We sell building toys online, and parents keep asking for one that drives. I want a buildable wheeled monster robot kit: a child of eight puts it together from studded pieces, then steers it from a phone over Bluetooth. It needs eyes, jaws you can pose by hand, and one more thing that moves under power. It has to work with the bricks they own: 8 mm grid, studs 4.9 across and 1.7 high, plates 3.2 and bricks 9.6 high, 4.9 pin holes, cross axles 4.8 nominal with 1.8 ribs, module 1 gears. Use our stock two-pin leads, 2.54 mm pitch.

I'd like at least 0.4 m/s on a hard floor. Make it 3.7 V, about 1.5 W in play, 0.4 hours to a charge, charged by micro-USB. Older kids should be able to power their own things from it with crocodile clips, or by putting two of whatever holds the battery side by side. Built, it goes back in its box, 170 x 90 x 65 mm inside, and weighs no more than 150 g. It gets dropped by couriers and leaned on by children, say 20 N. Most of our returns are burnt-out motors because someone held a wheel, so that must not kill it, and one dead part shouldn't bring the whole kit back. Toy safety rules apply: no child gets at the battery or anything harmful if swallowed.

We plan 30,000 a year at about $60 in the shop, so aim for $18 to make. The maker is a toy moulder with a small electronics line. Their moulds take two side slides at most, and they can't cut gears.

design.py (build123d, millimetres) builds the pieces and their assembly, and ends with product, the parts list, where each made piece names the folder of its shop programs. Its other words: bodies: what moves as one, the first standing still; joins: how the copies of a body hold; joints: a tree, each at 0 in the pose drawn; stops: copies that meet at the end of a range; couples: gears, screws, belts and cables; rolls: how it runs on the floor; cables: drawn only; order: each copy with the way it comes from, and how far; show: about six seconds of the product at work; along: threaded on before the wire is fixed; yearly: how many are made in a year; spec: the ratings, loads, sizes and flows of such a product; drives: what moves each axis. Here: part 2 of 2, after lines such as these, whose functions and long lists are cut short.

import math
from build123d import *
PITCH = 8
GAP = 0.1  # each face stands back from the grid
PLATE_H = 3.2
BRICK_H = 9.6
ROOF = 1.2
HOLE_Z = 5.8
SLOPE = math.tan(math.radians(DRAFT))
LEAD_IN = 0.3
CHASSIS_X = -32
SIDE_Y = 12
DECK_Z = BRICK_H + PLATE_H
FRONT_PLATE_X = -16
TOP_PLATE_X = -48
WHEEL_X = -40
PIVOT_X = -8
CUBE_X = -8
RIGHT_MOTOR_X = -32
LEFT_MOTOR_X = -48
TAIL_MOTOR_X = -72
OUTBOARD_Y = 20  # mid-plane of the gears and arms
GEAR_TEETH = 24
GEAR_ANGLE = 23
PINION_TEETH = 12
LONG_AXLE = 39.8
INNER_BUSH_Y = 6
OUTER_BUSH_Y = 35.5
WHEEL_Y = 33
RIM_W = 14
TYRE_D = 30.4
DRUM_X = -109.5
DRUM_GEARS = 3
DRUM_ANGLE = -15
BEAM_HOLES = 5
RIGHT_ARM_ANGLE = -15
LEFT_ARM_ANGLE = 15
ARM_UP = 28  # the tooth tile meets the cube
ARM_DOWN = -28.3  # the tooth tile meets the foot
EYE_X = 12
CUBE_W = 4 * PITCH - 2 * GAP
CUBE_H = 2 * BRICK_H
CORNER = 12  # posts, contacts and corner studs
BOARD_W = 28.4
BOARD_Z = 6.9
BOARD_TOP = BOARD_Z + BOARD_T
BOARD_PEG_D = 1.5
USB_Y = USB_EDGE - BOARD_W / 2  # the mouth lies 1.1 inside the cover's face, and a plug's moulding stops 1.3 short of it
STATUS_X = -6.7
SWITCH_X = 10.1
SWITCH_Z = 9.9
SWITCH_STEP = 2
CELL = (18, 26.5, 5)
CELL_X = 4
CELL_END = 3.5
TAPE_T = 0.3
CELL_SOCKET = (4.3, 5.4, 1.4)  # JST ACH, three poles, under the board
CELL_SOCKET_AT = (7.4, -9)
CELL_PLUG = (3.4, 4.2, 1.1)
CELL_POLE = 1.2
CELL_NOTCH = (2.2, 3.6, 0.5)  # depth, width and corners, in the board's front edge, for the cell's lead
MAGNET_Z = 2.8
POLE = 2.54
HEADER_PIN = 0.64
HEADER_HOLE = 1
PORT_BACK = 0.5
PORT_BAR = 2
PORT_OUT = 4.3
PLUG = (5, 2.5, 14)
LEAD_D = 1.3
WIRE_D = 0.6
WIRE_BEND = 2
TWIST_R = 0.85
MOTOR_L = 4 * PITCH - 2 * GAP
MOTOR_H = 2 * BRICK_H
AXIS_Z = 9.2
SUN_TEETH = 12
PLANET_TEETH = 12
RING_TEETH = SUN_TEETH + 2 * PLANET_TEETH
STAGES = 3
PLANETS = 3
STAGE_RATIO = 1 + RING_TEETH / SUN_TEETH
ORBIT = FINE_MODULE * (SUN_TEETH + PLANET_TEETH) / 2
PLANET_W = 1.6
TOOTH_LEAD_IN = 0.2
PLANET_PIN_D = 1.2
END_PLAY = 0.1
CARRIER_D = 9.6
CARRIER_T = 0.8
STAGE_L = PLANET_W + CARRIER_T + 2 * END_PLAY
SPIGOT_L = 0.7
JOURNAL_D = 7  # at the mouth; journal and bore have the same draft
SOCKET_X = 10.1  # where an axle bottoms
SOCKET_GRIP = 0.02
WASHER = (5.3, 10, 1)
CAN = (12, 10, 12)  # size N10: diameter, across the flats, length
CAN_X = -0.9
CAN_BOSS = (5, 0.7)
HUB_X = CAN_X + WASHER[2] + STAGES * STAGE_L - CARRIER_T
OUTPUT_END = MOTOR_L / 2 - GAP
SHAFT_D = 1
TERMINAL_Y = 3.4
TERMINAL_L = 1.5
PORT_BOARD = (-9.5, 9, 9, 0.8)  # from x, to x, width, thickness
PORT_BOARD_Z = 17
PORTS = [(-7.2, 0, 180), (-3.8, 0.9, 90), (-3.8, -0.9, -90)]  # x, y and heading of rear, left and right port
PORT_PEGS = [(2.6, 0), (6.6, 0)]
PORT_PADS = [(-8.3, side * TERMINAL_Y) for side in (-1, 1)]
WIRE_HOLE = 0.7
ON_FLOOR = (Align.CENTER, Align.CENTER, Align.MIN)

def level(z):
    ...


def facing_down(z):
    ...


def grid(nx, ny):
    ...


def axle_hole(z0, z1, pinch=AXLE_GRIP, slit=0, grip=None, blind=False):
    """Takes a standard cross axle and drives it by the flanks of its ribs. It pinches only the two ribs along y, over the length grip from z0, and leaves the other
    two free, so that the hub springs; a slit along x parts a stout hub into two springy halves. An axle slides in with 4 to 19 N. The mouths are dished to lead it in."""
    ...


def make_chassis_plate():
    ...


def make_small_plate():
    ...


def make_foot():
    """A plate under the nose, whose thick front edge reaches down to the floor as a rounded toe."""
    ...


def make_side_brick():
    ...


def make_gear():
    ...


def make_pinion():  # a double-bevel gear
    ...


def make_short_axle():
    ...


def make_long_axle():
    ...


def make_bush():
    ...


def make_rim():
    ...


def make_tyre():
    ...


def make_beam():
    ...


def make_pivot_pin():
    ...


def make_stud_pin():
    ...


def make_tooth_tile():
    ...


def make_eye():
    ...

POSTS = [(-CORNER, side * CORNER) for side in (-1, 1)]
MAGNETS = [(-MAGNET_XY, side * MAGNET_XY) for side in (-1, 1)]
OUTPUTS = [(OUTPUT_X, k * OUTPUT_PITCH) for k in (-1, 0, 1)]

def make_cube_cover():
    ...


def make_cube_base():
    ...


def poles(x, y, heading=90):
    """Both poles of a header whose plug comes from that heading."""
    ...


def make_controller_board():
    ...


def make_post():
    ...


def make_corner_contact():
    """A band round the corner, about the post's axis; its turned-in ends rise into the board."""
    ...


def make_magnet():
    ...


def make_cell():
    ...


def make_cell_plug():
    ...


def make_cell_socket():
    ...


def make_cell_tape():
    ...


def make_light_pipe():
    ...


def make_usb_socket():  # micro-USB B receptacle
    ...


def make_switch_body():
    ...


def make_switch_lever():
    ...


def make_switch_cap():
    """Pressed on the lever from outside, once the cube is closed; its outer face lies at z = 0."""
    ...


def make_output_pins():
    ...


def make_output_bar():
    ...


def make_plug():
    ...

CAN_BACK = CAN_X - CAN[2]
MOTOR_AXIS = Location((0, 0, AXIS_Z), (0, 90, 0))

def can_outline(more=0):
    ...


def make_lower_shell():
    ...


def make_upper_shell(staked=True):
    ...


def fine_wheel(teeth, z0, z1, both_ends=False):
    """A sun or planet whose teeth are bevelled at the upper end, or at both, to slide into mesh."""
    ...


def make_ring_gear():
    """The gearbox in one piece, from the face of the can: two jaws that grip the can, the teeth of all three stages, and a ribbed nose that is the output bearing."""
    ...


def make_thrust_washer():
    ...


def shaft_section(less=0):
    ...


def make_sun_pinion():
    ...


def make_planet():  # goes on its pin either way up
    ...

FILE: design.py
def planet_pins():
    with BuildPart() as pins:
        with Locations(facing_down(0)), PolarLocations(ORBIT, PLANETS):
            Cylinder(PLANET_PIN_D / 2, PLANET_W + END_PLAY, align=ON_FLOOR)
        chamfer(pins.edges().group_by(Axis.Z)[0], LEAD_IN)
    return pins.part


def make_carrier():  # with the next stage's sun, whose spigot centres it in the next carrier
    top = CARRIER_T + END_PLAY + PLANET_W
    with BuildPart() as carrier:
        Cylinder(CARRIER_D / 2, CARRIER_T, align=ON_FLOOR)
        add(fine_wheel(SUN_TEETH, 0, top))
        Cylinder(SHAFT_D / 2, top + SPIGOT_L, align=ON_FLOOR)
        chamfer(carrier.edges().sort_by(Axis.Z)[-1], 0.15)
        Cylinder((SHAFT_D + GAP) / 2, 2 * SPIGOT_L, align=ON_FLOOR, mode=Mode.SUBTRACT)
        add(planet_pins())
    return carrier.part


def make_output_hub():
    """The last carrier. Its flange bears on the ring's thrust shoulder, and its journal runs, greased, in the whole length of the nose."""
    length = OUTPUT_END - HUB_X
    with BuildPart() as hub:
        Cone(JOURNAL_D / 2 + length * SLOPE, JOURNAL_D / 2, length, align=ON_FLOOR)
        chamfer(hub.edges().sort_by(Axis.Z)[-1], TOOTH_LEAD_IN)
        Cylinder(CARRIER_D / 2, CARRIER_T, align=ON_FLOOR)
        add(axle_hole(SOCKET_X - HUB_X, length, SOCKET_GRIP, blind=True), mode=Mode.SUBTRACT)
        Hole((SHAFT_D + GAP) / 2)
        add(planet_pins())
    return hub.part


def make_motor_can():
    with BuildPart() as can:
        extrude(can_outline(), amount=-CAN[2])
        fillet(can.edges().group_by(Axis.Z)[-1], LEAD_IN)
        Cylinder(CAN_BOSS[0] / 2, CAN_BOSS[1], align=ON_FLOOR)
        with Locations(facing_down(-CAN[2])), Locations((0, TERMINAL_Y), (0, -TERMINAL_Y)):
            Box(1.4, 0.3, TERMINAL_L, align=ON_FLOOR)
        with Locations((0, 0, 1 - CAN[2])):
            Cylinder(SHAFT_D / 2 + 0.02, CAN[2], align=ON_FLOOR, mode=Mode.SUBTRACT)
    return can.part


def make_motor_shaft():
    with BuildPart() as shaft:
        with Locations((0, 0, 1 - CAN[2])):
            Cylinder(SHAFT_D / 2, CAN[2] - 1 + WASHER[2] + END_PLAY, align=ON_FLOOR)
        extrude(level(WASHER[2] + END_PLAY) * shaft_section(), amount=PLANET_W + SPIGOT_L)
    return shaft.part


def make_port_board():
    """Drawn with its parts upward; it hangs the other way up in the brick."""
    x0, x1, width, thick = PORT_BOARD
    with BuildPart() as board:
        with BuildSketch():
            with Locations(((x0 + x1) / 2, 0)):
                RectangleRounded(x1 - x0, width, 0.5)
            for places, d in (([p for port in PORTS for p in poles(*port)], HEADER_HOLE), (PORT_PEGS, BOARD_PEG_D), (PORT_PADS, WIRE_HOLE)):
                with Locations(*places):
                    Circle(d / 2, mode=Mode.SUBTRACT)
        extrude(amount=thick)
    return board.part


def make_port_pins():
    with BuildPart() as pins:
        with Locations(*poles(0, 0, 0)):
            with Locations((0, 0, -PORT_BOARD[3] - 0.3)):
                Box(HEADER_PIN, HEADER_PIN, PORT_BOARD[3] + 0.3 + (POLE + HEADER_PIN) / 2, align=ON_FLOOR)
            with Locations((0, 0, POLE / 2)):
                Box(PORT_BACK + PORT_BAR + PORT_OUT, HEADER_PIN, HEADER_PIN, align=(Align.MIN, Align.CENTER, Align.CENTER))
    return pins.part


def make_port_bar():
    with BuildPart() as bar:
        with Locations((PORT_BACK + PORT_BAR / 2, 0)):
            Box(PORT_BAR, 2 * POLE, POLE, align=ON_FLOOR)
        add(make_port_pins(), mode=Mode.SUBTRACT)
    return bar.part


# ---- Places


def outward(x, z, side):
    """A frame on the chassis' centre plane with z toward that side (-1 right, 1 left) and x forward."""
    return CHASSIS * Location((x, 0, z), (-90 * side, 0, 0))


def spin(angle):
    return Rot(0, 0, angle)


def pinion_angle(side, motor_x, gear_angle):
    """Turns a wheel's pinion into mesh with its gear; angles are about the outward axis."""
    line = math.degrees(math.atan2(-side * (DECK_Z + AXIS_Z - HOLE_Z), motor_x - WHEEL_X))
    return line + 180 / PINION_TEETH + (line + 180 - gear_angle) * GEAR_TEETH / PINION_TEETH


SIDES = (-1, 1)
CHASSIS = Pos(-WHEEL_X, 0, TYRE_D / 2 - HOLE_Z)  # level, on the tyres and the foot's toe
CUBE = CHASSIS * Pos(CUBE_X, 0, DECK_Z)
BOARD = CUBE * Pos(0, 0, BOARD_TOP)
CELL_JOINT = CUBE * Location(facing_down(BOARD_Z)) * Pos(CELL_SOCKET_AT[0], -CELL_SOCKET_AT[1])
MOTORS = [CHASSIS * Location((x, 0, DECK_Z), heading) for x, heading in ((RIGHT_MOTOR_X, -90), (LEFT_MOTOR_X, 90), (TAIL_MOTOR_X, 180))]
AXES = [motor * MOTOR_AXIS for motor in MOTORS]
HUB_ANGLES = [GEAR_ANGLE, GEAR_ANGLE, DRUM_ANGLE]
HUBS = [axis * spin(angle) for axis, angle in zip(AXES, HUB_ANGLES)]
WHEELS = [outward(WHEEL_X, HOLE_Z, side) * spin(pinion_angle(side, x, GEAR_ANGLE + 90 * side)) for side, x in zip(SIDES, (RIGHT_MOTOR_X, LEFT_MOTOR_X))]
ARM_ANGLES = (RIGHT_ARM_ANGLE, LEFT_ARM_ANGLE)
ARMS = [outward(PIVOT_X, HOLE_Z, side) * spin(-side * angle) * Pos(0, 0, OUTBOARD_Y) for side, angle in zip(SIDES, ARM_ANGLES)]
HEADERS = [[motor * Location((x, y, PORT_BOARD_Z), heading) * Rot(180, 0, 0) for x, y, heading in PORTS] for motor in MOTORS]
USED_PORTS = (0, 0, 2)  # the drive motors' rear ports, and the tail motor's port on the robot's left
PLUGS = [BOARD * Pos(*place, POLE) for place in OUTPUTS]
PLUGS += [ports[k] * Location(Plane((PORT_BACK + PORT_BAR, 0, POLE / 2), x_dir=(0, 1, 0), z_dir=(1, 0, 0))) for ports, k in zip(HEADERS, USED_PORTS)]


def carrier_place(m, stage):
    """Stage 0 is the output hub; each stage behind it has turned four times as far."""
    return AXES[m] * Pos(0, 0, HUB_X - stage * STAGE_L) * spin(HUB_ANGLES[m] * STAGE_RATIO ** stage)


def planet_place(m, stage, k):
    turned = HUB_ANGLES[m] * STAGE_RATIO ** stage
    return carrier_place(m, stage) * spin(360 * k / PLANETS) * Pos(ORBIT, 0, -END_PLAY - PLANET_W) * spin(180 / PLANET_TEETH - turned * RING_TEETH / PLANET_TEETH)


if __name__ == "__main__":
    chassis_plate, small_plate, side_brick = make_chassis_plate(), make_small_plate(), make_side_brick()
    gear, pinion, short_axle, long_axle, bush, rim, tyre = make_gear(), make_pinion(), make_short_axle(), make_long_axle(), make_bush(), make_rim(), make_tyre()
    beam, pivot_pin, stud_pin, tooth_tile, eye = make_beam(), make_pivot_pin(), make_stud_pin(), make_tooth_tile(), make_eye()
    post, corner_contact, magnet, plug = make_post(), make_corner_contact(), make_magnet(), make_plug()
    output_bar, output_pins, port_bar, port_pins, port_board = make_output_bar(), make_output_pins(), make_port_bar(), make_port_pins(), make_port_board()
    lower_shell, upper_shell, motor_can, motor_shaft = make_lower_shell(), make_upper_shell(), make_motor_can(), make_motor_shaft()
    ring_gear, sun_pinion, planet, carrier, output_hub = make_ring_gear(), make_sun_pinion(), make_planet(), make_carrier(), make_output_hub()
    thrust_washer, seated = make_thrust_washer(), Pos(0, 0, SOCKET_X)
    assembly = Compound(children=[
        *[CHASSIS * Pos(CHASSIS_X, 0, z) * chassis_plate for z in (-PLATE_H, BRICK_H)],  # Chassis plate
        *[CHASSIS * Pos(CHASSIS_X, side * SIDE_Y, 0) * side_brick for side in SIDES],  # Side brick
        CHASSIS * Pos(FRONT_PLATE_X, 0, 0) * small_plate,  # White plate-1
        CHASSIS * Pos(TOP_PLATE_X, 0, DECK_Z + MOTOR_H) * small_plate,  # Yellow plate-1
        CHASSIS * Pos(CUBE_X, 0, -2 * PLATE_H) * make_foot(),  # Foot-1
        *[wheel * Pos(0, 0, WHEEL_Y + RIM_W / 2 + GAP - LONG_AXLE) * long_axle for wheel in WHEELS],  # Long axle
        HUBS[2] * seated * long_axle,  # Long axle-3
        *[hub * seated * short_axle for hub in HUBS[:2]],  # Short axle
        *[hub * Pos(0, 0, OUTBOARD_Y) * gear for hub in HUBS[:2]],  # Gear
        *[HUBS[2] * Pos(0, 0, TAIL_MOTOR_X - DRUM_X + x) * gear for x, _ in grid(DRUM_GEARS, 1)],  # Gear
        *[wheel * Pos(0, 0, OUTBOARD_Y) * pinion for wheel in WHEELS],  # Pinion
        *[wheel * Pos(0, 0, y) * bush for y in (INNER_BUSH_Y, OUTER_BUSH_Y) for wheel in WHEELS],  # Bush
        *[wheel * Pos(0, 0, WHEEL_Y) * rim for wheel in WHEELS],  # Rim
        *[wheel * Pos(0, 0, WHEEL_Y) * tyre for wheel in WHEELS],  # Tyre
        *[arm * beam for arm in ARMS],  # Beam
        *[arm * Pos(0, 0, -PITCH / 2) * spin(90) * pivot_pin for arm in ARMS],  # Pivot pin
        *[arm * Pos((BEAM_HOLES - k) * PITCH, 0, -PITCH / 2) * spin(90) * stud_pin for arm in ARMS for k in (1, 2)],  # Stud pin
        *[arm * Location(facing_down(-PITCH / 2)) * Pos((BEAM_HOLES - 1.5) * PITCH, 0) * tooth_tile for arm in ARMS],  # Tooth tile
        *[CUBE * Pos(EYE_X, side * CORNER, CUBE_H) * eye for side in SIDES],  # Eye
        CUBE * make_cube_base(),  # Cube base-1
        CUBE * make_cube_cover(),  # Cube cover-1
        CUBE * Pos(0, 0, BOARD_Z) * make_controller_board(),  # Controller board-1
        *[BOARD * Pos(*place) * post for place in POSTS],  # Post
        *[CUBE * Location((*place, PLATE_H), turn) * corner_contact for place, turn in zip(POSTS, (0, -90))],  # Corner contact
        *[CUBE * Pos(*place, MAGNET_Z) * magnet for place in MAGNETS],  # Magnet
        CUBE * Pos(CELL_X, 0, CUBE_H - ROOF - TAPE_T) * spin(180) * make_cell(),  # Cell-1
        CUBE * Pos(CELL_X, CELL_END / 2, CUBE_H - ROOF - TAPE_T) * make_cell_tape(),  # Cell tape-1
        CELL_JOINT * make_cell_socket(),  # Cell socket-1
        CELL_JOINT * make_cell_plug(),  # Cell plug-1
        CUBE * Pos(STATUS_X, 0, CUBE_H) * make_light_pipe(),  # Light pipe-1
        BOARD * Pos(0, USB_Y) * make_usb_socket(),  # USB socket-1
        BOARD * Pos(SWITCH_X, 0) * make_switch_body(),  # Switch body-1
        BOARD * Pos(SWITCH_X, 0) * make_switch_lever(),  # Switch lever-1
        CUBE * Location(Plane.YZ.offset(CUBE_W / 2)) * Pos(0, SWITCH_Z) * make_switch_cap(),  # Switch cap-1
        *[BOARD * Pos(*place) * output_bar for place in OUTPUTS],  # Output bar
        *[BOARD * Pos(*place) * output_pins for place in OUTPUTS],  # Output pins
        *[place * plug for place in PLUGS],  # Plug
        *[motor * lower_shell for motor in MOTORS],  # Lower shell
        *[motor * upper_shell for motor in MOTORS],  # Upper shell
        *[axis * Pos(0, 0, CAN_X) * motor_can for axis in AXES],  # Motor can
        *[axis * Pos(0, 0, CAN_X) * motor_shaft for axis in AXES],  # Motor shaft
        *[axis * Pos(0, 0, CAN_X) * ring_gear for axis in AXES],  # Ring gear
        *[axis * Pos(0, 0, CAN_X) * thrust_washer for axis in AXES],  # Thrust washer
        *[carrier_place(m, STAGES) * Pos(0, 0, CARRIER_T + END_PLAY) * sun_pinion for m in range(3)],  # Sun pinion
        *[planet_place(m, stage, k) * planet for m in range(3) for stage in range(STAGES) for k in range(PLANETS)],  # Planet
        *[carrier_place(m, stage) * carrier for m in range(3) for stage in range(1, STAGES)],  # Carrier
        *[carrier_place(m, 0) * output_hub for m in range(3)],  # Output hub
        *[motor * Location(facing_down(PORT_BOARD_Z + PORT_BOARD[3])) * port_board for motor in MOTORS],  # Port board
        *[place * port_bar for ports in HEADERS for place in ports],  # Port bar
        *[place * port_pins for ports in HEADERS for place in ports],  # Port pins
    ])


def point(place, x=0, y=0, z=0):
    return tuple(round(v, 3) for v in (place * Pos(x, y, z)).position)


def way(place, x=0, y=0, z=1):
    return tuple(round(v, 5) for v in ((place * Pos(x, y, z)).position - place.position).normalized())


def named(piece, *numbers):
    return [f"{piece}-{n}" for n in numbers]


def put(copies, direction=None, travel=25):
    return {"put": copies, "from": direction, "travel": travel} if direction else {"put": copies}


def hinge(name, on, place, **more):
    return {"name": name, "type": "hinge", "on": on, "moves": name, "at": point(place), "axis": way(place), **more}


def moulded(folder, material, finish, **more):
    return {"folder": folder, "material": material, "finish": finish, **more}


def bought(name, material, finish, grams, **more):
    return {"bought": name, "material": material, "finish": finish, "grams": grams, **more}


def wire(place, finish, *stations):
    return {"d": WIRE_D, "finish": finish, "through": [["frame", point(place, *at), way(place, *heading)] for at, heading in stations]}


def lead(first, last, route, colours, twists=0, steps=24):
    """The two cores of a lead from plug to plug, side by side or twisted."""
    ends = [plug * Pos(0, 0, PLUG[2] - 1) for plug in (first, last)]
    line = Spline(point(ends[0]), *(point(CHASSIS, *p) for p in route), point(ends[1]), tangents=(way(first), way(last, z=-1)), tangent_scalars=(1, 1))
    stations, side = [], Vector(way(first, 1, 0, 0))
    for k in range(steps + 1):
        along = line % (k / steps)
        side = (side - along * side.dot(along)).normalized()
        stations.append((line @ (k / steps), side, along.cross(side)))
    pole = Vector(way(last, 1, 0, 0))
    turn = math.atan(pole.dot(stations[-1][2]) / pole.dot(side)) + 2 * math.pi * twists
    close, free = TWIST_R if twists else LEAD_D / 2, 5 / line.length
    cores = []
    for sign, colour in zip((1, -1), colours):
        spots = []
        for k, (centre, u, v) in enumerate(stations):
            spread = max(0, 1 - min(k, steps - k) / steps / free)
            angle = turn * min(max((k / steps - free / 2) / (1 - free), 0), 1)
            spots.append(centre + (u * math.cos(angle) + v * math.sin(angle)) * sign * (close + (POLE / 2 - close) * spread))
        headings = [way(first), *(list((b - a).normalized()) for a, b in zip(spots, spots[2:])), way(last, z=-1)]
        cores.append({"d": LEAD_D, "finish": colour, "through": [["frame", list(at), heading] for at, heading in zip(spots, headings)]})
    return cores


UP, DOWN, FORWARD, BACK = way(CHASSIS), way(CHASSIS, z=-1), way(CHASSIS, 1, 0, 0), way(CHASSIS, -1, 0, 0)
HANDS = ("right", "left")
OUTPUT_JOINTS = ("right gear", "left gear", "tail")
REDUCTION = STAGE_RATIO ** STAGES
STEP_UP = GEAR_TEETH / PINION_TEETH
MOTOR_RPM = 10200
MOTOR_OHMS = 7.4
SUPPLY_OHMS = 2.4  # cell, fuses, driver and sense resistor
MOTOR_TORQUE = (0.00022, 0.0009 * MOTOR_OHMS / (MOTOR_OHMS + SUPPLY_OHMS))
OUTPUT_TORQUE = [torque * REDUCTION * 0.85 ** STAGES for torque in MOTOR_TORQUE]
STEP_UP_EFFICIENCY = 0.65  # gear and pinion overhang plain bearings
OUTPUT_SPEED = 6 * MOTOR_RPM / REDUCTION
DC_MOTOR = f"small brushed DC motor N10, 3.7 V, {MOTOR_RPM} rpm, stall 0.9 mN m at 0.5 A, 1 mm shaft with a flat"
SLIDE_SWITCH = "slide switch SP3T, 3 positions, 10.6 x 4, 2 mm travel, lever 2, right angle"
STRAIGHT_HEADER = "short-tail header strip, two poles at 2.54 mm, upright, 3 A"
ANGLED_HEADER = "low header strip, two poles at 2.54 mm, right angle, 3 A"

bodies = {"frame": [], "switch": ["Switch lever-1", "Switch cap-1"], "tail": ["Output hub-3", "Long axle-3", *named("Gear", 3, 4, 5)]}
joints = [hinge("tail", "frame", HUBS[2] * Pos(0, 0, MOTOR_L / 2)),
          {"name": "switch", "type": "slide", "on": "frame", "moves": "switch", "at": point(CUBE, SWITCH_X, 0, SWITCH_Z), "axis": way(CUBE, 0, 1, 0),
           "range": [-SWITCH_STEP, SWITCH_STEP], "holds_by": ["Switch lever-1", "Switch body-1"]}]
stops = [{"joint": "switch", "at": at, "between": ["Switch lever-1", "Switch body-1"]} for at in (-SWITCH_STEP, SWITCH_STEP)]
joins, couples, order, cables = [], [], [], []

for n, (hand, side, angle) in enumerate(zip(HANDS, SIDES, ARM_ANGLES), 1):
    out, teeth_pins = [0, side, 0], named("Stud pin", 2 * n - 1, 2 * n)
    bodies[f"{hand} wheel"] = [f"Long axle-{n}", f"Pinion-{n}", f"Rim-{n}", f"Tyre-{n}", *named("Bush", n, n + 2)]
    bodies[f"{hand} gear"] = [f"Output hub-{n}", f"Short axle-{n}", f"Gear-{n}"]
    bodies[f"{hand} arm"] = [f"Beam-{n}", f"Tooth tile-{n}", *teeth_pins]
    joints += [hinge(f"{hand} wheel", "frame", CHASSIS * Location((WHEEL_X, side * SIDE_Y, HOLE_Z), (-90, 0, 0))),
               hinge(f"{hand} gear", "frame", HUBS[n - 1] * Pos(0, 0, MOTOR_L / 2)),
               hinge(f"{hand} arm", "frame", CHASSIS * Location((PIVOT_X, side * OUTBOARD_Y, HOLE_Z), (90, 0, 0)),
                     range=[ARM_DOWN - angle, ARM_UP - angle], holds_by=[f"Pivot pin-{n}", f"Beam-{n}"], lifted=True)]
    stops += [{"joint": f"{hand} arm", "at": limit - angle, "between": [f"Tooth tile-{n}", other]} for limit, other in ((ARM_UP, "Cube cover-1"), (ARM_DOWN, "Foot-1"))]
    couples += [{"follows": f"{hand} gear", "drive": f"{hand} wheel", "ratio": -side / STEP_UP, "between": [f"Gear-{n}", f"Pinion-{n}"]}]
    joins += [[f"Side brick-{n}", plate_copy, "press"] for plate_copy in named("Chassis plate", 1, 2)]
    joins += [[copy, f"Long axle-{n}", "press"] for copy in (f"Pinion-{n}", f"Rim-{n}", *named("Bush", n, n + 2))]
    joins += [[f"Tyre-{n}", f"Rim-{n}", "press"]]  # stretched over the ridge
    joins += [[f"Short axle-{n}", f"Output hub-{n}", "press"], [f"Gear-{n}", f"Short axle-{n}", "press"]]
    # The pivot pin has the same friction in brick and beam and may turn in either
    joins += [[f"Pivot pin-{n}", f"Side brick-{n}", "snap"], [f"Eye-{n}", "Cube cover-1", "press"]]
    joins += [join for pin in teeth_pins for join in ([pin, f"Beam-{n}", "snap"], [f"Tooth tile-{n}", pin, "press"])]
    joins += [[f"Post-{n}", "Controller board-1", "solder"], [f"Corner contact-{n}", "Controller board-1", "solder"], [f"Magnet-{n}", "Cube base-1", "glue"]]
    order += [{"group": f"{hand} side", "steps": [put([f"Side brick-{n}"]), put([f"Long axle-{n}"], out), put([f"Bush-{n}"], [0, -side, 0]), put([f"Pinion-{n}"], out, 30)]},
              {"group": f"{hand} tyre and rim", "steps": [put([f"Rim-{n}"]), put([f"Tyre-{n}"], out)]},
              {"group": f"{hand} jaw", "steps": [put([f"Beam-{n}"]), put(teeth_pins, [0, -side, 0]), put([f"Tooth tile-{n}"], [0, -side, 0])]}]

for m, (output, motor, axis) in enumerate(zip(OUTPUT_JOINTS, MOTORS, AXES)):
    n, front, rear, title = m + 1, way(axis), way(axis, z=-1), output.split()[0]
    holder, stack = output, [put([f"Ring gear-{n}"]), put([f"Output hub-{n}"], rear)]
    for stage in range(STAGES):
        numbers = [(m * STAGES + stage) * PLANETS + k + 1 for k in range(PLANETS)]
        last = stage == STAGES - 1
        sun = f"{title} rotor" if last else f"{title} carrier {stage + 1}"
        sun_copy = f"Sun pinion-{n}" if last else f"Carrier-{m * (STAGES - 1) + stage + 1}"
        bodies[sun] = [sun_copy, f"Motor shaft-{n}"] if last else [sun_copy]
        joints.append(hinge(sun, "frame", carrier_place(m, stage + 1)))
        for k, number in enumerate(numbers):
            name = f"{title} planet {stage * PLANETS + k + 1}"
            bodies[name] = [f"Planet-{number}"]
            joints.append(hinge(name, holder, planet_place(m, stage, k)))
            couples.append({"follows": name, "drive": holder, "ratio": -RING_TEETH / PLANET_TEETH, "between": [f"Planet-{number}", f"Ring gear-{n}"], "planet": True})
        couples.append({"follows": sun, "drive": holder, "ratio": STAGE_RATIO, "between": [sun_copy, f"Planet-{numbers[0]}"], "planet": True})
        stack += [put(named("Planet", *numbers), rear), put([f"Thrust washer-{n}" if last else sun_copy], rear)]
        holder = sun
    ports = [[f"Port bar-{3 * m + k}", f"Port pins-{3 * m + k}"] for k in (1, 2, 3)]
    # Here and on the cube the weld is ultrasonic; the directors stand as moulded, though they melt flat
    joins += [[f"Upper shell-{n}", f"Lower shell-{n}", "weld"], [f"Upper shell-{n}", f"Port board-{n}", "stake"]]
    joins += [[f"Sun pinion-{n}", f"Motor shaft-{n}", "press"], [f"Ring gear-{n}", f"Motor can-{n}", "press"]]
    joins += [[pins, f"Port board-{n}", "solder"] for _, pins in ports] + [[f"Output pins-{n}", "Controller board-1", "solder"]]
    joins += [[bar, pins, "press"] for bar, pins in ports + [[f"Output bar-{n}", f"Output pins-{n}"]]]
    joins += [[f"Lower shell-{n}", "Chassis plate-2", "press"], ["Yellow plate-1", f"Upper shell-{n}", "press"]]
    joins += [[f"Plug-{n}", f"Output pins-{n}", "press"], [f"Plug-{n + 3}", ports[USED_PORTS[m]][1], "press"]]  # spring contacts grip the pins
    order += [{"group": f"{title} can", "steps": [put([f"Motor can-{n}", f"Motor shaft-{n}"]), put([f"Sun pinion-{n}"], front)]},
              # The ring stands on its nose. Each carrier's pins look up and take their planets, greased; the can, pressed into the jaws, shuts them all in.
              {"group": f"{title} cartridge", "steps": [*stack, put([f"@{title} can"], rear)]},
              {"group": f"{title} ports", "steps": [put([f"Port board-{n}"]), *(put(port, DOWN) for port in ports)]},
              # Built upside down, so that the wires are soldered to the motor while the case is open.
              {"group": f"{title} motor", "steps": [put([f"Upper shell-{n}"]), *(put([part], DOWN) for part in (f"@{title} ports", f"@{title} cartridge", f"Lower shell-{n}"))]}]
    for (x, y), colour in zip(PORT_PADS, ("red pvc", "black pvc")):
        run, drop = PORT_BOARD_Z - WIRE_BEND, CAN_BACK - TERMINAL_L + 0.4
        cables.append(wire(motor, colour, ((x, y, PORT_BOARD_Z), (0, 0, -1)), ((x - WIRE_BEND, y, run), (-1, 0, 0)), ((drop + WIRE_BEND, y, run), (-1, 0, 0)),
                           ((drop, y, run - WIRE_BEND), (0, 0, -1)), ((drop, y, AXIS_Z + 0.7), (0, 0, -1))))

# The cell's lead runs from its protection board round the notch in the board's edge to the plug underneath.
for k, colour in zip((1, 0, -1), ("red pvc", "black pvc", "white pvc")):
    tab_y, tab_z = (CELL_END - CELL[1]) / 2 + k * CELL_POLE, CUBE_H - ROOF - TAPE_T - CELL[2] + 0.7
    y, edge, run, under = CELL_SOCKET_AT[1] + k * CELL_POLE, (BOARD_W - CELL_NOTCH[0]) / 2, tab_z - WIRE_BEND, BOARD_Z - CELL_SOCKET[2] + CELL_PLUG[2] / 2
    cables.append(wire(CUBE, colour, ((CELL_X - WIRE_BEND, tab_y, tab_z), (0, 0, -1)), ((CELL_X, tab_y, run), (1, 0, 0)), ((edge - WIRE_BEND, y, run), (1, 0, 0)),
                       ((edge, y, run - WIRE_BEND), (0, 0, -1)), ((edge, y, under + WIRE_BEND), (0, 0, -1)), ((edge - WIRE_BEND, y, under), (-1, 0, 0)),
                       ((CELL_SOCKET_AT[0] + CELL_SOCKET[0] / 2, y, under), (-1, 0, 0))))

cables += lead(PLUGS[0], PLUGS[4], [(-21, -4, 40.5), (-25, -5.5, 43), (-31, -8.5, 44), (-38, -15, 43), (-42, -21, 38.5), (-46, -25, 32.5)], ("#1e7fe0 pvc", "#ff9466 pvc"))
cables += lead(PLUGS[1], PLUGS[3], [(-21.3, 0, 40), (-26.5, 0, 41.8), (-32, 2.5, 39.3), (-33, 8.5, 38), (-31.5, 15, 38.3), (-31.3, 22.5, 38.4), (-31.3, 26.5, 37),
                                    (-31.5, 28, 33.5), (-31.8, 26.5, 30), (-32, 23.5, 28.6)], ("#1e7fe0 pvc", "#ff9466 pvc"))
cables += lead(PLUGS[2], PLUGS[5], [(-21.5, 3.7, 40.5), (-28, 4.5, 42.5), (-36, 6, 42.5), (-44, 7.5, 42), (-57, 9.5, 38.5), (-68, 12, 34.5), (-75, 17.5, 32), (-73.5, 23, 30)],
               ("#ffe000 pvc", "#c586c8 pvc"), twists=15, steps=108)

joins += [["Foot-1", "Chassis plate-1", "press"], ["White plate-1", "Chassis plate-1", "press"], ["Cube base-1", "Chassis plate-2", "press"], ["Cube cover-1", "Cube base-1", "weld"],
          ["USB socket-1", "Controller board-1", "solder"], ["Switch body-1", "Controller board-1", "solder"], ["Light pipe-1", "Cube cover-1", "glue"],
          ["Cell tape-1", "Cube cover-1", "glue"], ["Cell-1", "Cell tape-1", "glue"], ["Long axle-3", "Output hub-3", "press"],
          ["Cell socket-1", "Controller board-1", "solder"], ["Cell plug-1", "Cell socket-1", "press"], ["Switch cap-1", "Switch lever-1", "press"]]
joins += [[copy, "Long axle-3", "press"] for copy in named("Gear", 3, 4, 5)]
order += [{"group": "electronics", "steps": [put(["Controller board-1"]), put(["Cell socket-1"], DOWN), put(["USB socket-1"], UP), put(["Switch body-1", "Switch lever-1"], UP),
                                             *(put([f"Output bar-{n}", f"Output pins-{n}"], UP) for n in (1, 2, 3)),
                                             put(named("Corner contact", 1, 2), DOWN), put(named("Post", 1, 2), UP)]},
          {"group": "cube floor", "steps": [put(["Cube base-1"]), put(named("Magnet", 1, 2), UP)]},
          # Built upside down in the cover: the cell is plugged in, in full view, and the cube is tested before the base goes on. The horn bears on the base's rim, far from the cell.
          {"group": "cube", "steps": [put(["Cube cover-1"]), *(put([part], DOWN) for part in ("Light pipe-1", "Cell tape-1", "Cell-1", "@electronics", "Cell plug-1", "@cube floor")),
                                      put(["Switch cap-1"], FORWARD)]},
          put(["Foot-1"]), put(["Chassis plate-1"], UP), put(["White plate-1"], UP), put(["@right side"], UP), put(["@left side"], UP), put(["Chassis plate-2"], UP),
          put(["@right motor"], UP), put(["@left motor"], UP), put(["@tail motor"], UP), put(["Yellow plate-1"], UP), put(["@cube"], UP), put(named("Eye", 1, 2), UP)]
for n, (hand, side) in enumerate(zip(HANDS, SIDES), 1):
    order += [put([copy], [0, side, 0], 30) for copy in (f"Short axle-{n}", f"Gear-{n}", f"@{hand} tyre and rim", f"Bush-{n + 2}", f"Pivot pin-{n}", f"@{hand} jaw")]
order += [put([copy], BACK, 40) for copy in ("Long axle-3", *named("Gear", 3, 4, 5))]
order += [put([f"Plug-{n}"], way(plug_place)) for n, plug_place in enumerate(PLUGS, 1)]

product = {
    "name": "Wheeled monster robot",
    "yearly": 30000,
    "pieces": {
        "Chassis plate": moulded("chassis_plate", "ABS", "#15181c plastic"),
        "Side brick": moulded("side_brick", "ABS", "#a2d116 plastic"),
        "White plate": moulded("small_plate", "ABS", "#f4f4f2 plastic"),
        "Yellow plate": moulded("small_plate", "ABS", "#ffdc00 plastic"),
        "Foot": moulded("foot", "ABS", "#15181c plastic"),
        "Long axle": moulded("long_axle", "acetal (POM)", "#b4b6ba plastic"),
        "Short axle": moulded("short_axle", "acetal (POM)", "#e3141e plastic"),
        "Gear": moulded("gear", "PA6", "#45545f plastic"),
        "Pinion": moulded("pinion", "acetal (POM)", "#15181c plastic"),
        "Bush": moulded("bush", "ABS", "#ffdc00 plastic"),
        "Rim": moulded("rim", "ABS", "#5f676e plastic"),
        "Tyre": moulded("tyre", "TPE", "black rubber"),
        "Beam": moulded("beam", "ABS", "#ffdc00 plastic"),
        "Pivot pin": moulded("pivot_pin", "acetal (POM)", "#15181c plastic"),
        "Stud pin": moulded("stud_pin", "acetal (POM)", "#b4b6ba plastic"),
        "Tooth tile": moulded("tooth_tile", "ABS", "#f4f4f2 plastic"),
        "Eye": moulded("eye", "ABS", "#ee1018 plastic"),
        "Cube base": moulded("cube_base", "PC", "clear"),
        "Cube cover": moulded("cube_cover", "ABS", "#0483e6 plastic"),
        "Switch cap": moulded("switch_cap", "PA6", "#15181c plastic"),
        "Lower shell": moulded("lower_shell", "PC", "clear"),
        "Upper shell": moulded("upper_shell", "PC", "clear", set=True),
        "Ring gear": moulded("ring_gear", "PA6", "#eeeeea plastic"),
        "Sun pinion": moulded("sun_pinion", "PA6", "#eeeeea plastic"),
        "Planet": moulded("planet", "acetal (POM)", "#f4f4f2 plastic"),
        "Carrier": moulded("carrier", "PA6", "#eeeeea plastic"),
        "Output hub": moulded("output_hub", "acetal (POM)", "#b9bec0 plastic"),
        "Post": {"folder": "post", "material": "brass C260", "finish": "nickel"},
        "Corner contact": {"folder": "corner_contact", "material": "brass C260", "finish": "nickel"},
        "Controller board": {"folder": "controller_board", "material": "FR4", "finish": "green"},
        "Port board": {"folder": "port_board", "material": "FR4", "finish": "green"},
        "Magnet": {"bought": "MAGNET 5x3"},
        "Thrust washer": {"bought": "NYLON M5"},
        "Cell": bought("lithium polymer pouch cell 501825, 3.7 V, 180 mAh, 10 C, with protection board that trips at 2 A, thermistor and leads", "foil pouch, lithium polymer", "silver foil", 4.5),
        "Cell socket": bought("battery socket JST BM03B-ACHSS, 3 poles at 1.2 mm, keyed, 2 A", "lcp", "white plastic", 0.03),
        "Cell plug": bought("battery plug JST ACHR-03V-S, 3 poles at 1.2 mm, keyed, 2 A, with crimped contacts", "pbt", "white plastic", 0.02),
        "Cell tape": bought("double-sided foam tape 0.3 mm", "foam", "white foam", 0.02),
        "Light pipe": bought("flanged light pipe 1.6 x 10", "PC", "clear", 0.02),
        "USB socket": bought("micro-USB B socket, 5 V 1.8 A, through-hole shell", "stainless steel", "steel", 0.3),
        "Switch body": bought(SLIDE_SWITCH, "zinc steel", "zinc steel", 0.45),
        "Switch lever": bought(SLIDE_SWITCH, "pom", "black plastic", 0.02),
        "Output bar": bought(STRAIGHT_HEADER, "pa6 or pbt, glass-filled", "black plastic", 0.04),
        "Output pins": bought(STRAIGHT_HEADER, "brass, gold flash", "gold", 0.07),
        "Port bar": bought(ANGLED_HEADER, "pa6 or pbt, glass-filled", "black plastic", 0.03),
        "Port pins": bought(ANGLED_HEADER, "brass, gold flash", "gold", 0.06),
        "Plug": bought("jumper lead plug 1x2, 2.54 mm pitch, 3 A, with crimped socket contacts", "pbt", "black plastic", 0.3),
        "Motor can": bought(DC_MOTOR, "steel", "zinc steel", 3.9),
        "Motor shaft": bought(DC_MOTOR, "steel", "steel", 0.1),
    },
    "bodies": bodies,
    "joins": joins,
    "joints": joints,
    "stops": stops,
    "couples": couples,
    "drives": [{"joint": joint, "by": [f"Motor can-{n}", f"Motor shaft-{n}"], "rated": round(OUTPUT_TORQUE[0] * loss / ratio, 4), "peak": round(OUTPUT_TORQUE[1] * loss / ratio, 4),
                "speed": round(OUTPUT_SPEED * ratio), "brake": False}
               for n, (joint, ratio, loss) in enumerate((("right wheel", STEP_UP, STEP_UP_EFFICIENCY), ("left wheel", STEP_UP, STEP_UP_EFFICIENCY), ("tail", 1, 1)), 1)],
    "rolls": {"along": [1, 0, 0], "wheels": [["right wheel", "Tyre-1"], ["left wheel", "Tyre-2"]]},

    # Rails: USB 5 V, 0.1 A, to the charger. Cell 3.7 V, 1.8 A, by a keyed plug (plus, minus, thermistor) to the board, then through a resettable fuse that
    # trips at 1.5 A and the two transistors that the slide switch turns on: its off position cuts the drives. Logic 3.0 V, 20 mA, from the regulator.
    # Two DRV8411 drivers limit each output to 0.5 A, and shut it off on a short or when hot.
    # Output C: blue and orange lead to the rear port of the left motor, 0.15 A rated, 0.38 A stalled.
    # Output B: blue and orange lead to the rear port of the right motor, the same.
    # Output A: twisted yellow and purple lead to a side port of the tail motor, the same; also the posts and corner contacts.
    # In each brick two wires join the port board to the motor's terminals, behind a resettable fuse that holds 0.16 A and cuts off a stalled motor.
    # A plug turned round reverses its motor. There are no brakes, encoders or sensors.
    "cables": cables,
    "order": order,
    "show": [{"light": True, "move": {"switch": SWITCH_STEP}, "seconds": 0.6},
             {"move": {"roll": 150, "tail": 1080}, "seconds": 1.8},
             {"move": {"left arm": -30}, "seconds": 0.8},
             {"move": {"roll": 0, "tail": 0}, "seconds": 1.8},
             {"move": {"left arm": 0, "switch": 0}, "seconds": 0.8}],
    "spec": {"grams": 113,
             "size": [150, 80, None], "volts": 3.7, "watts": 1.5, "run_hours": 0.4},
}
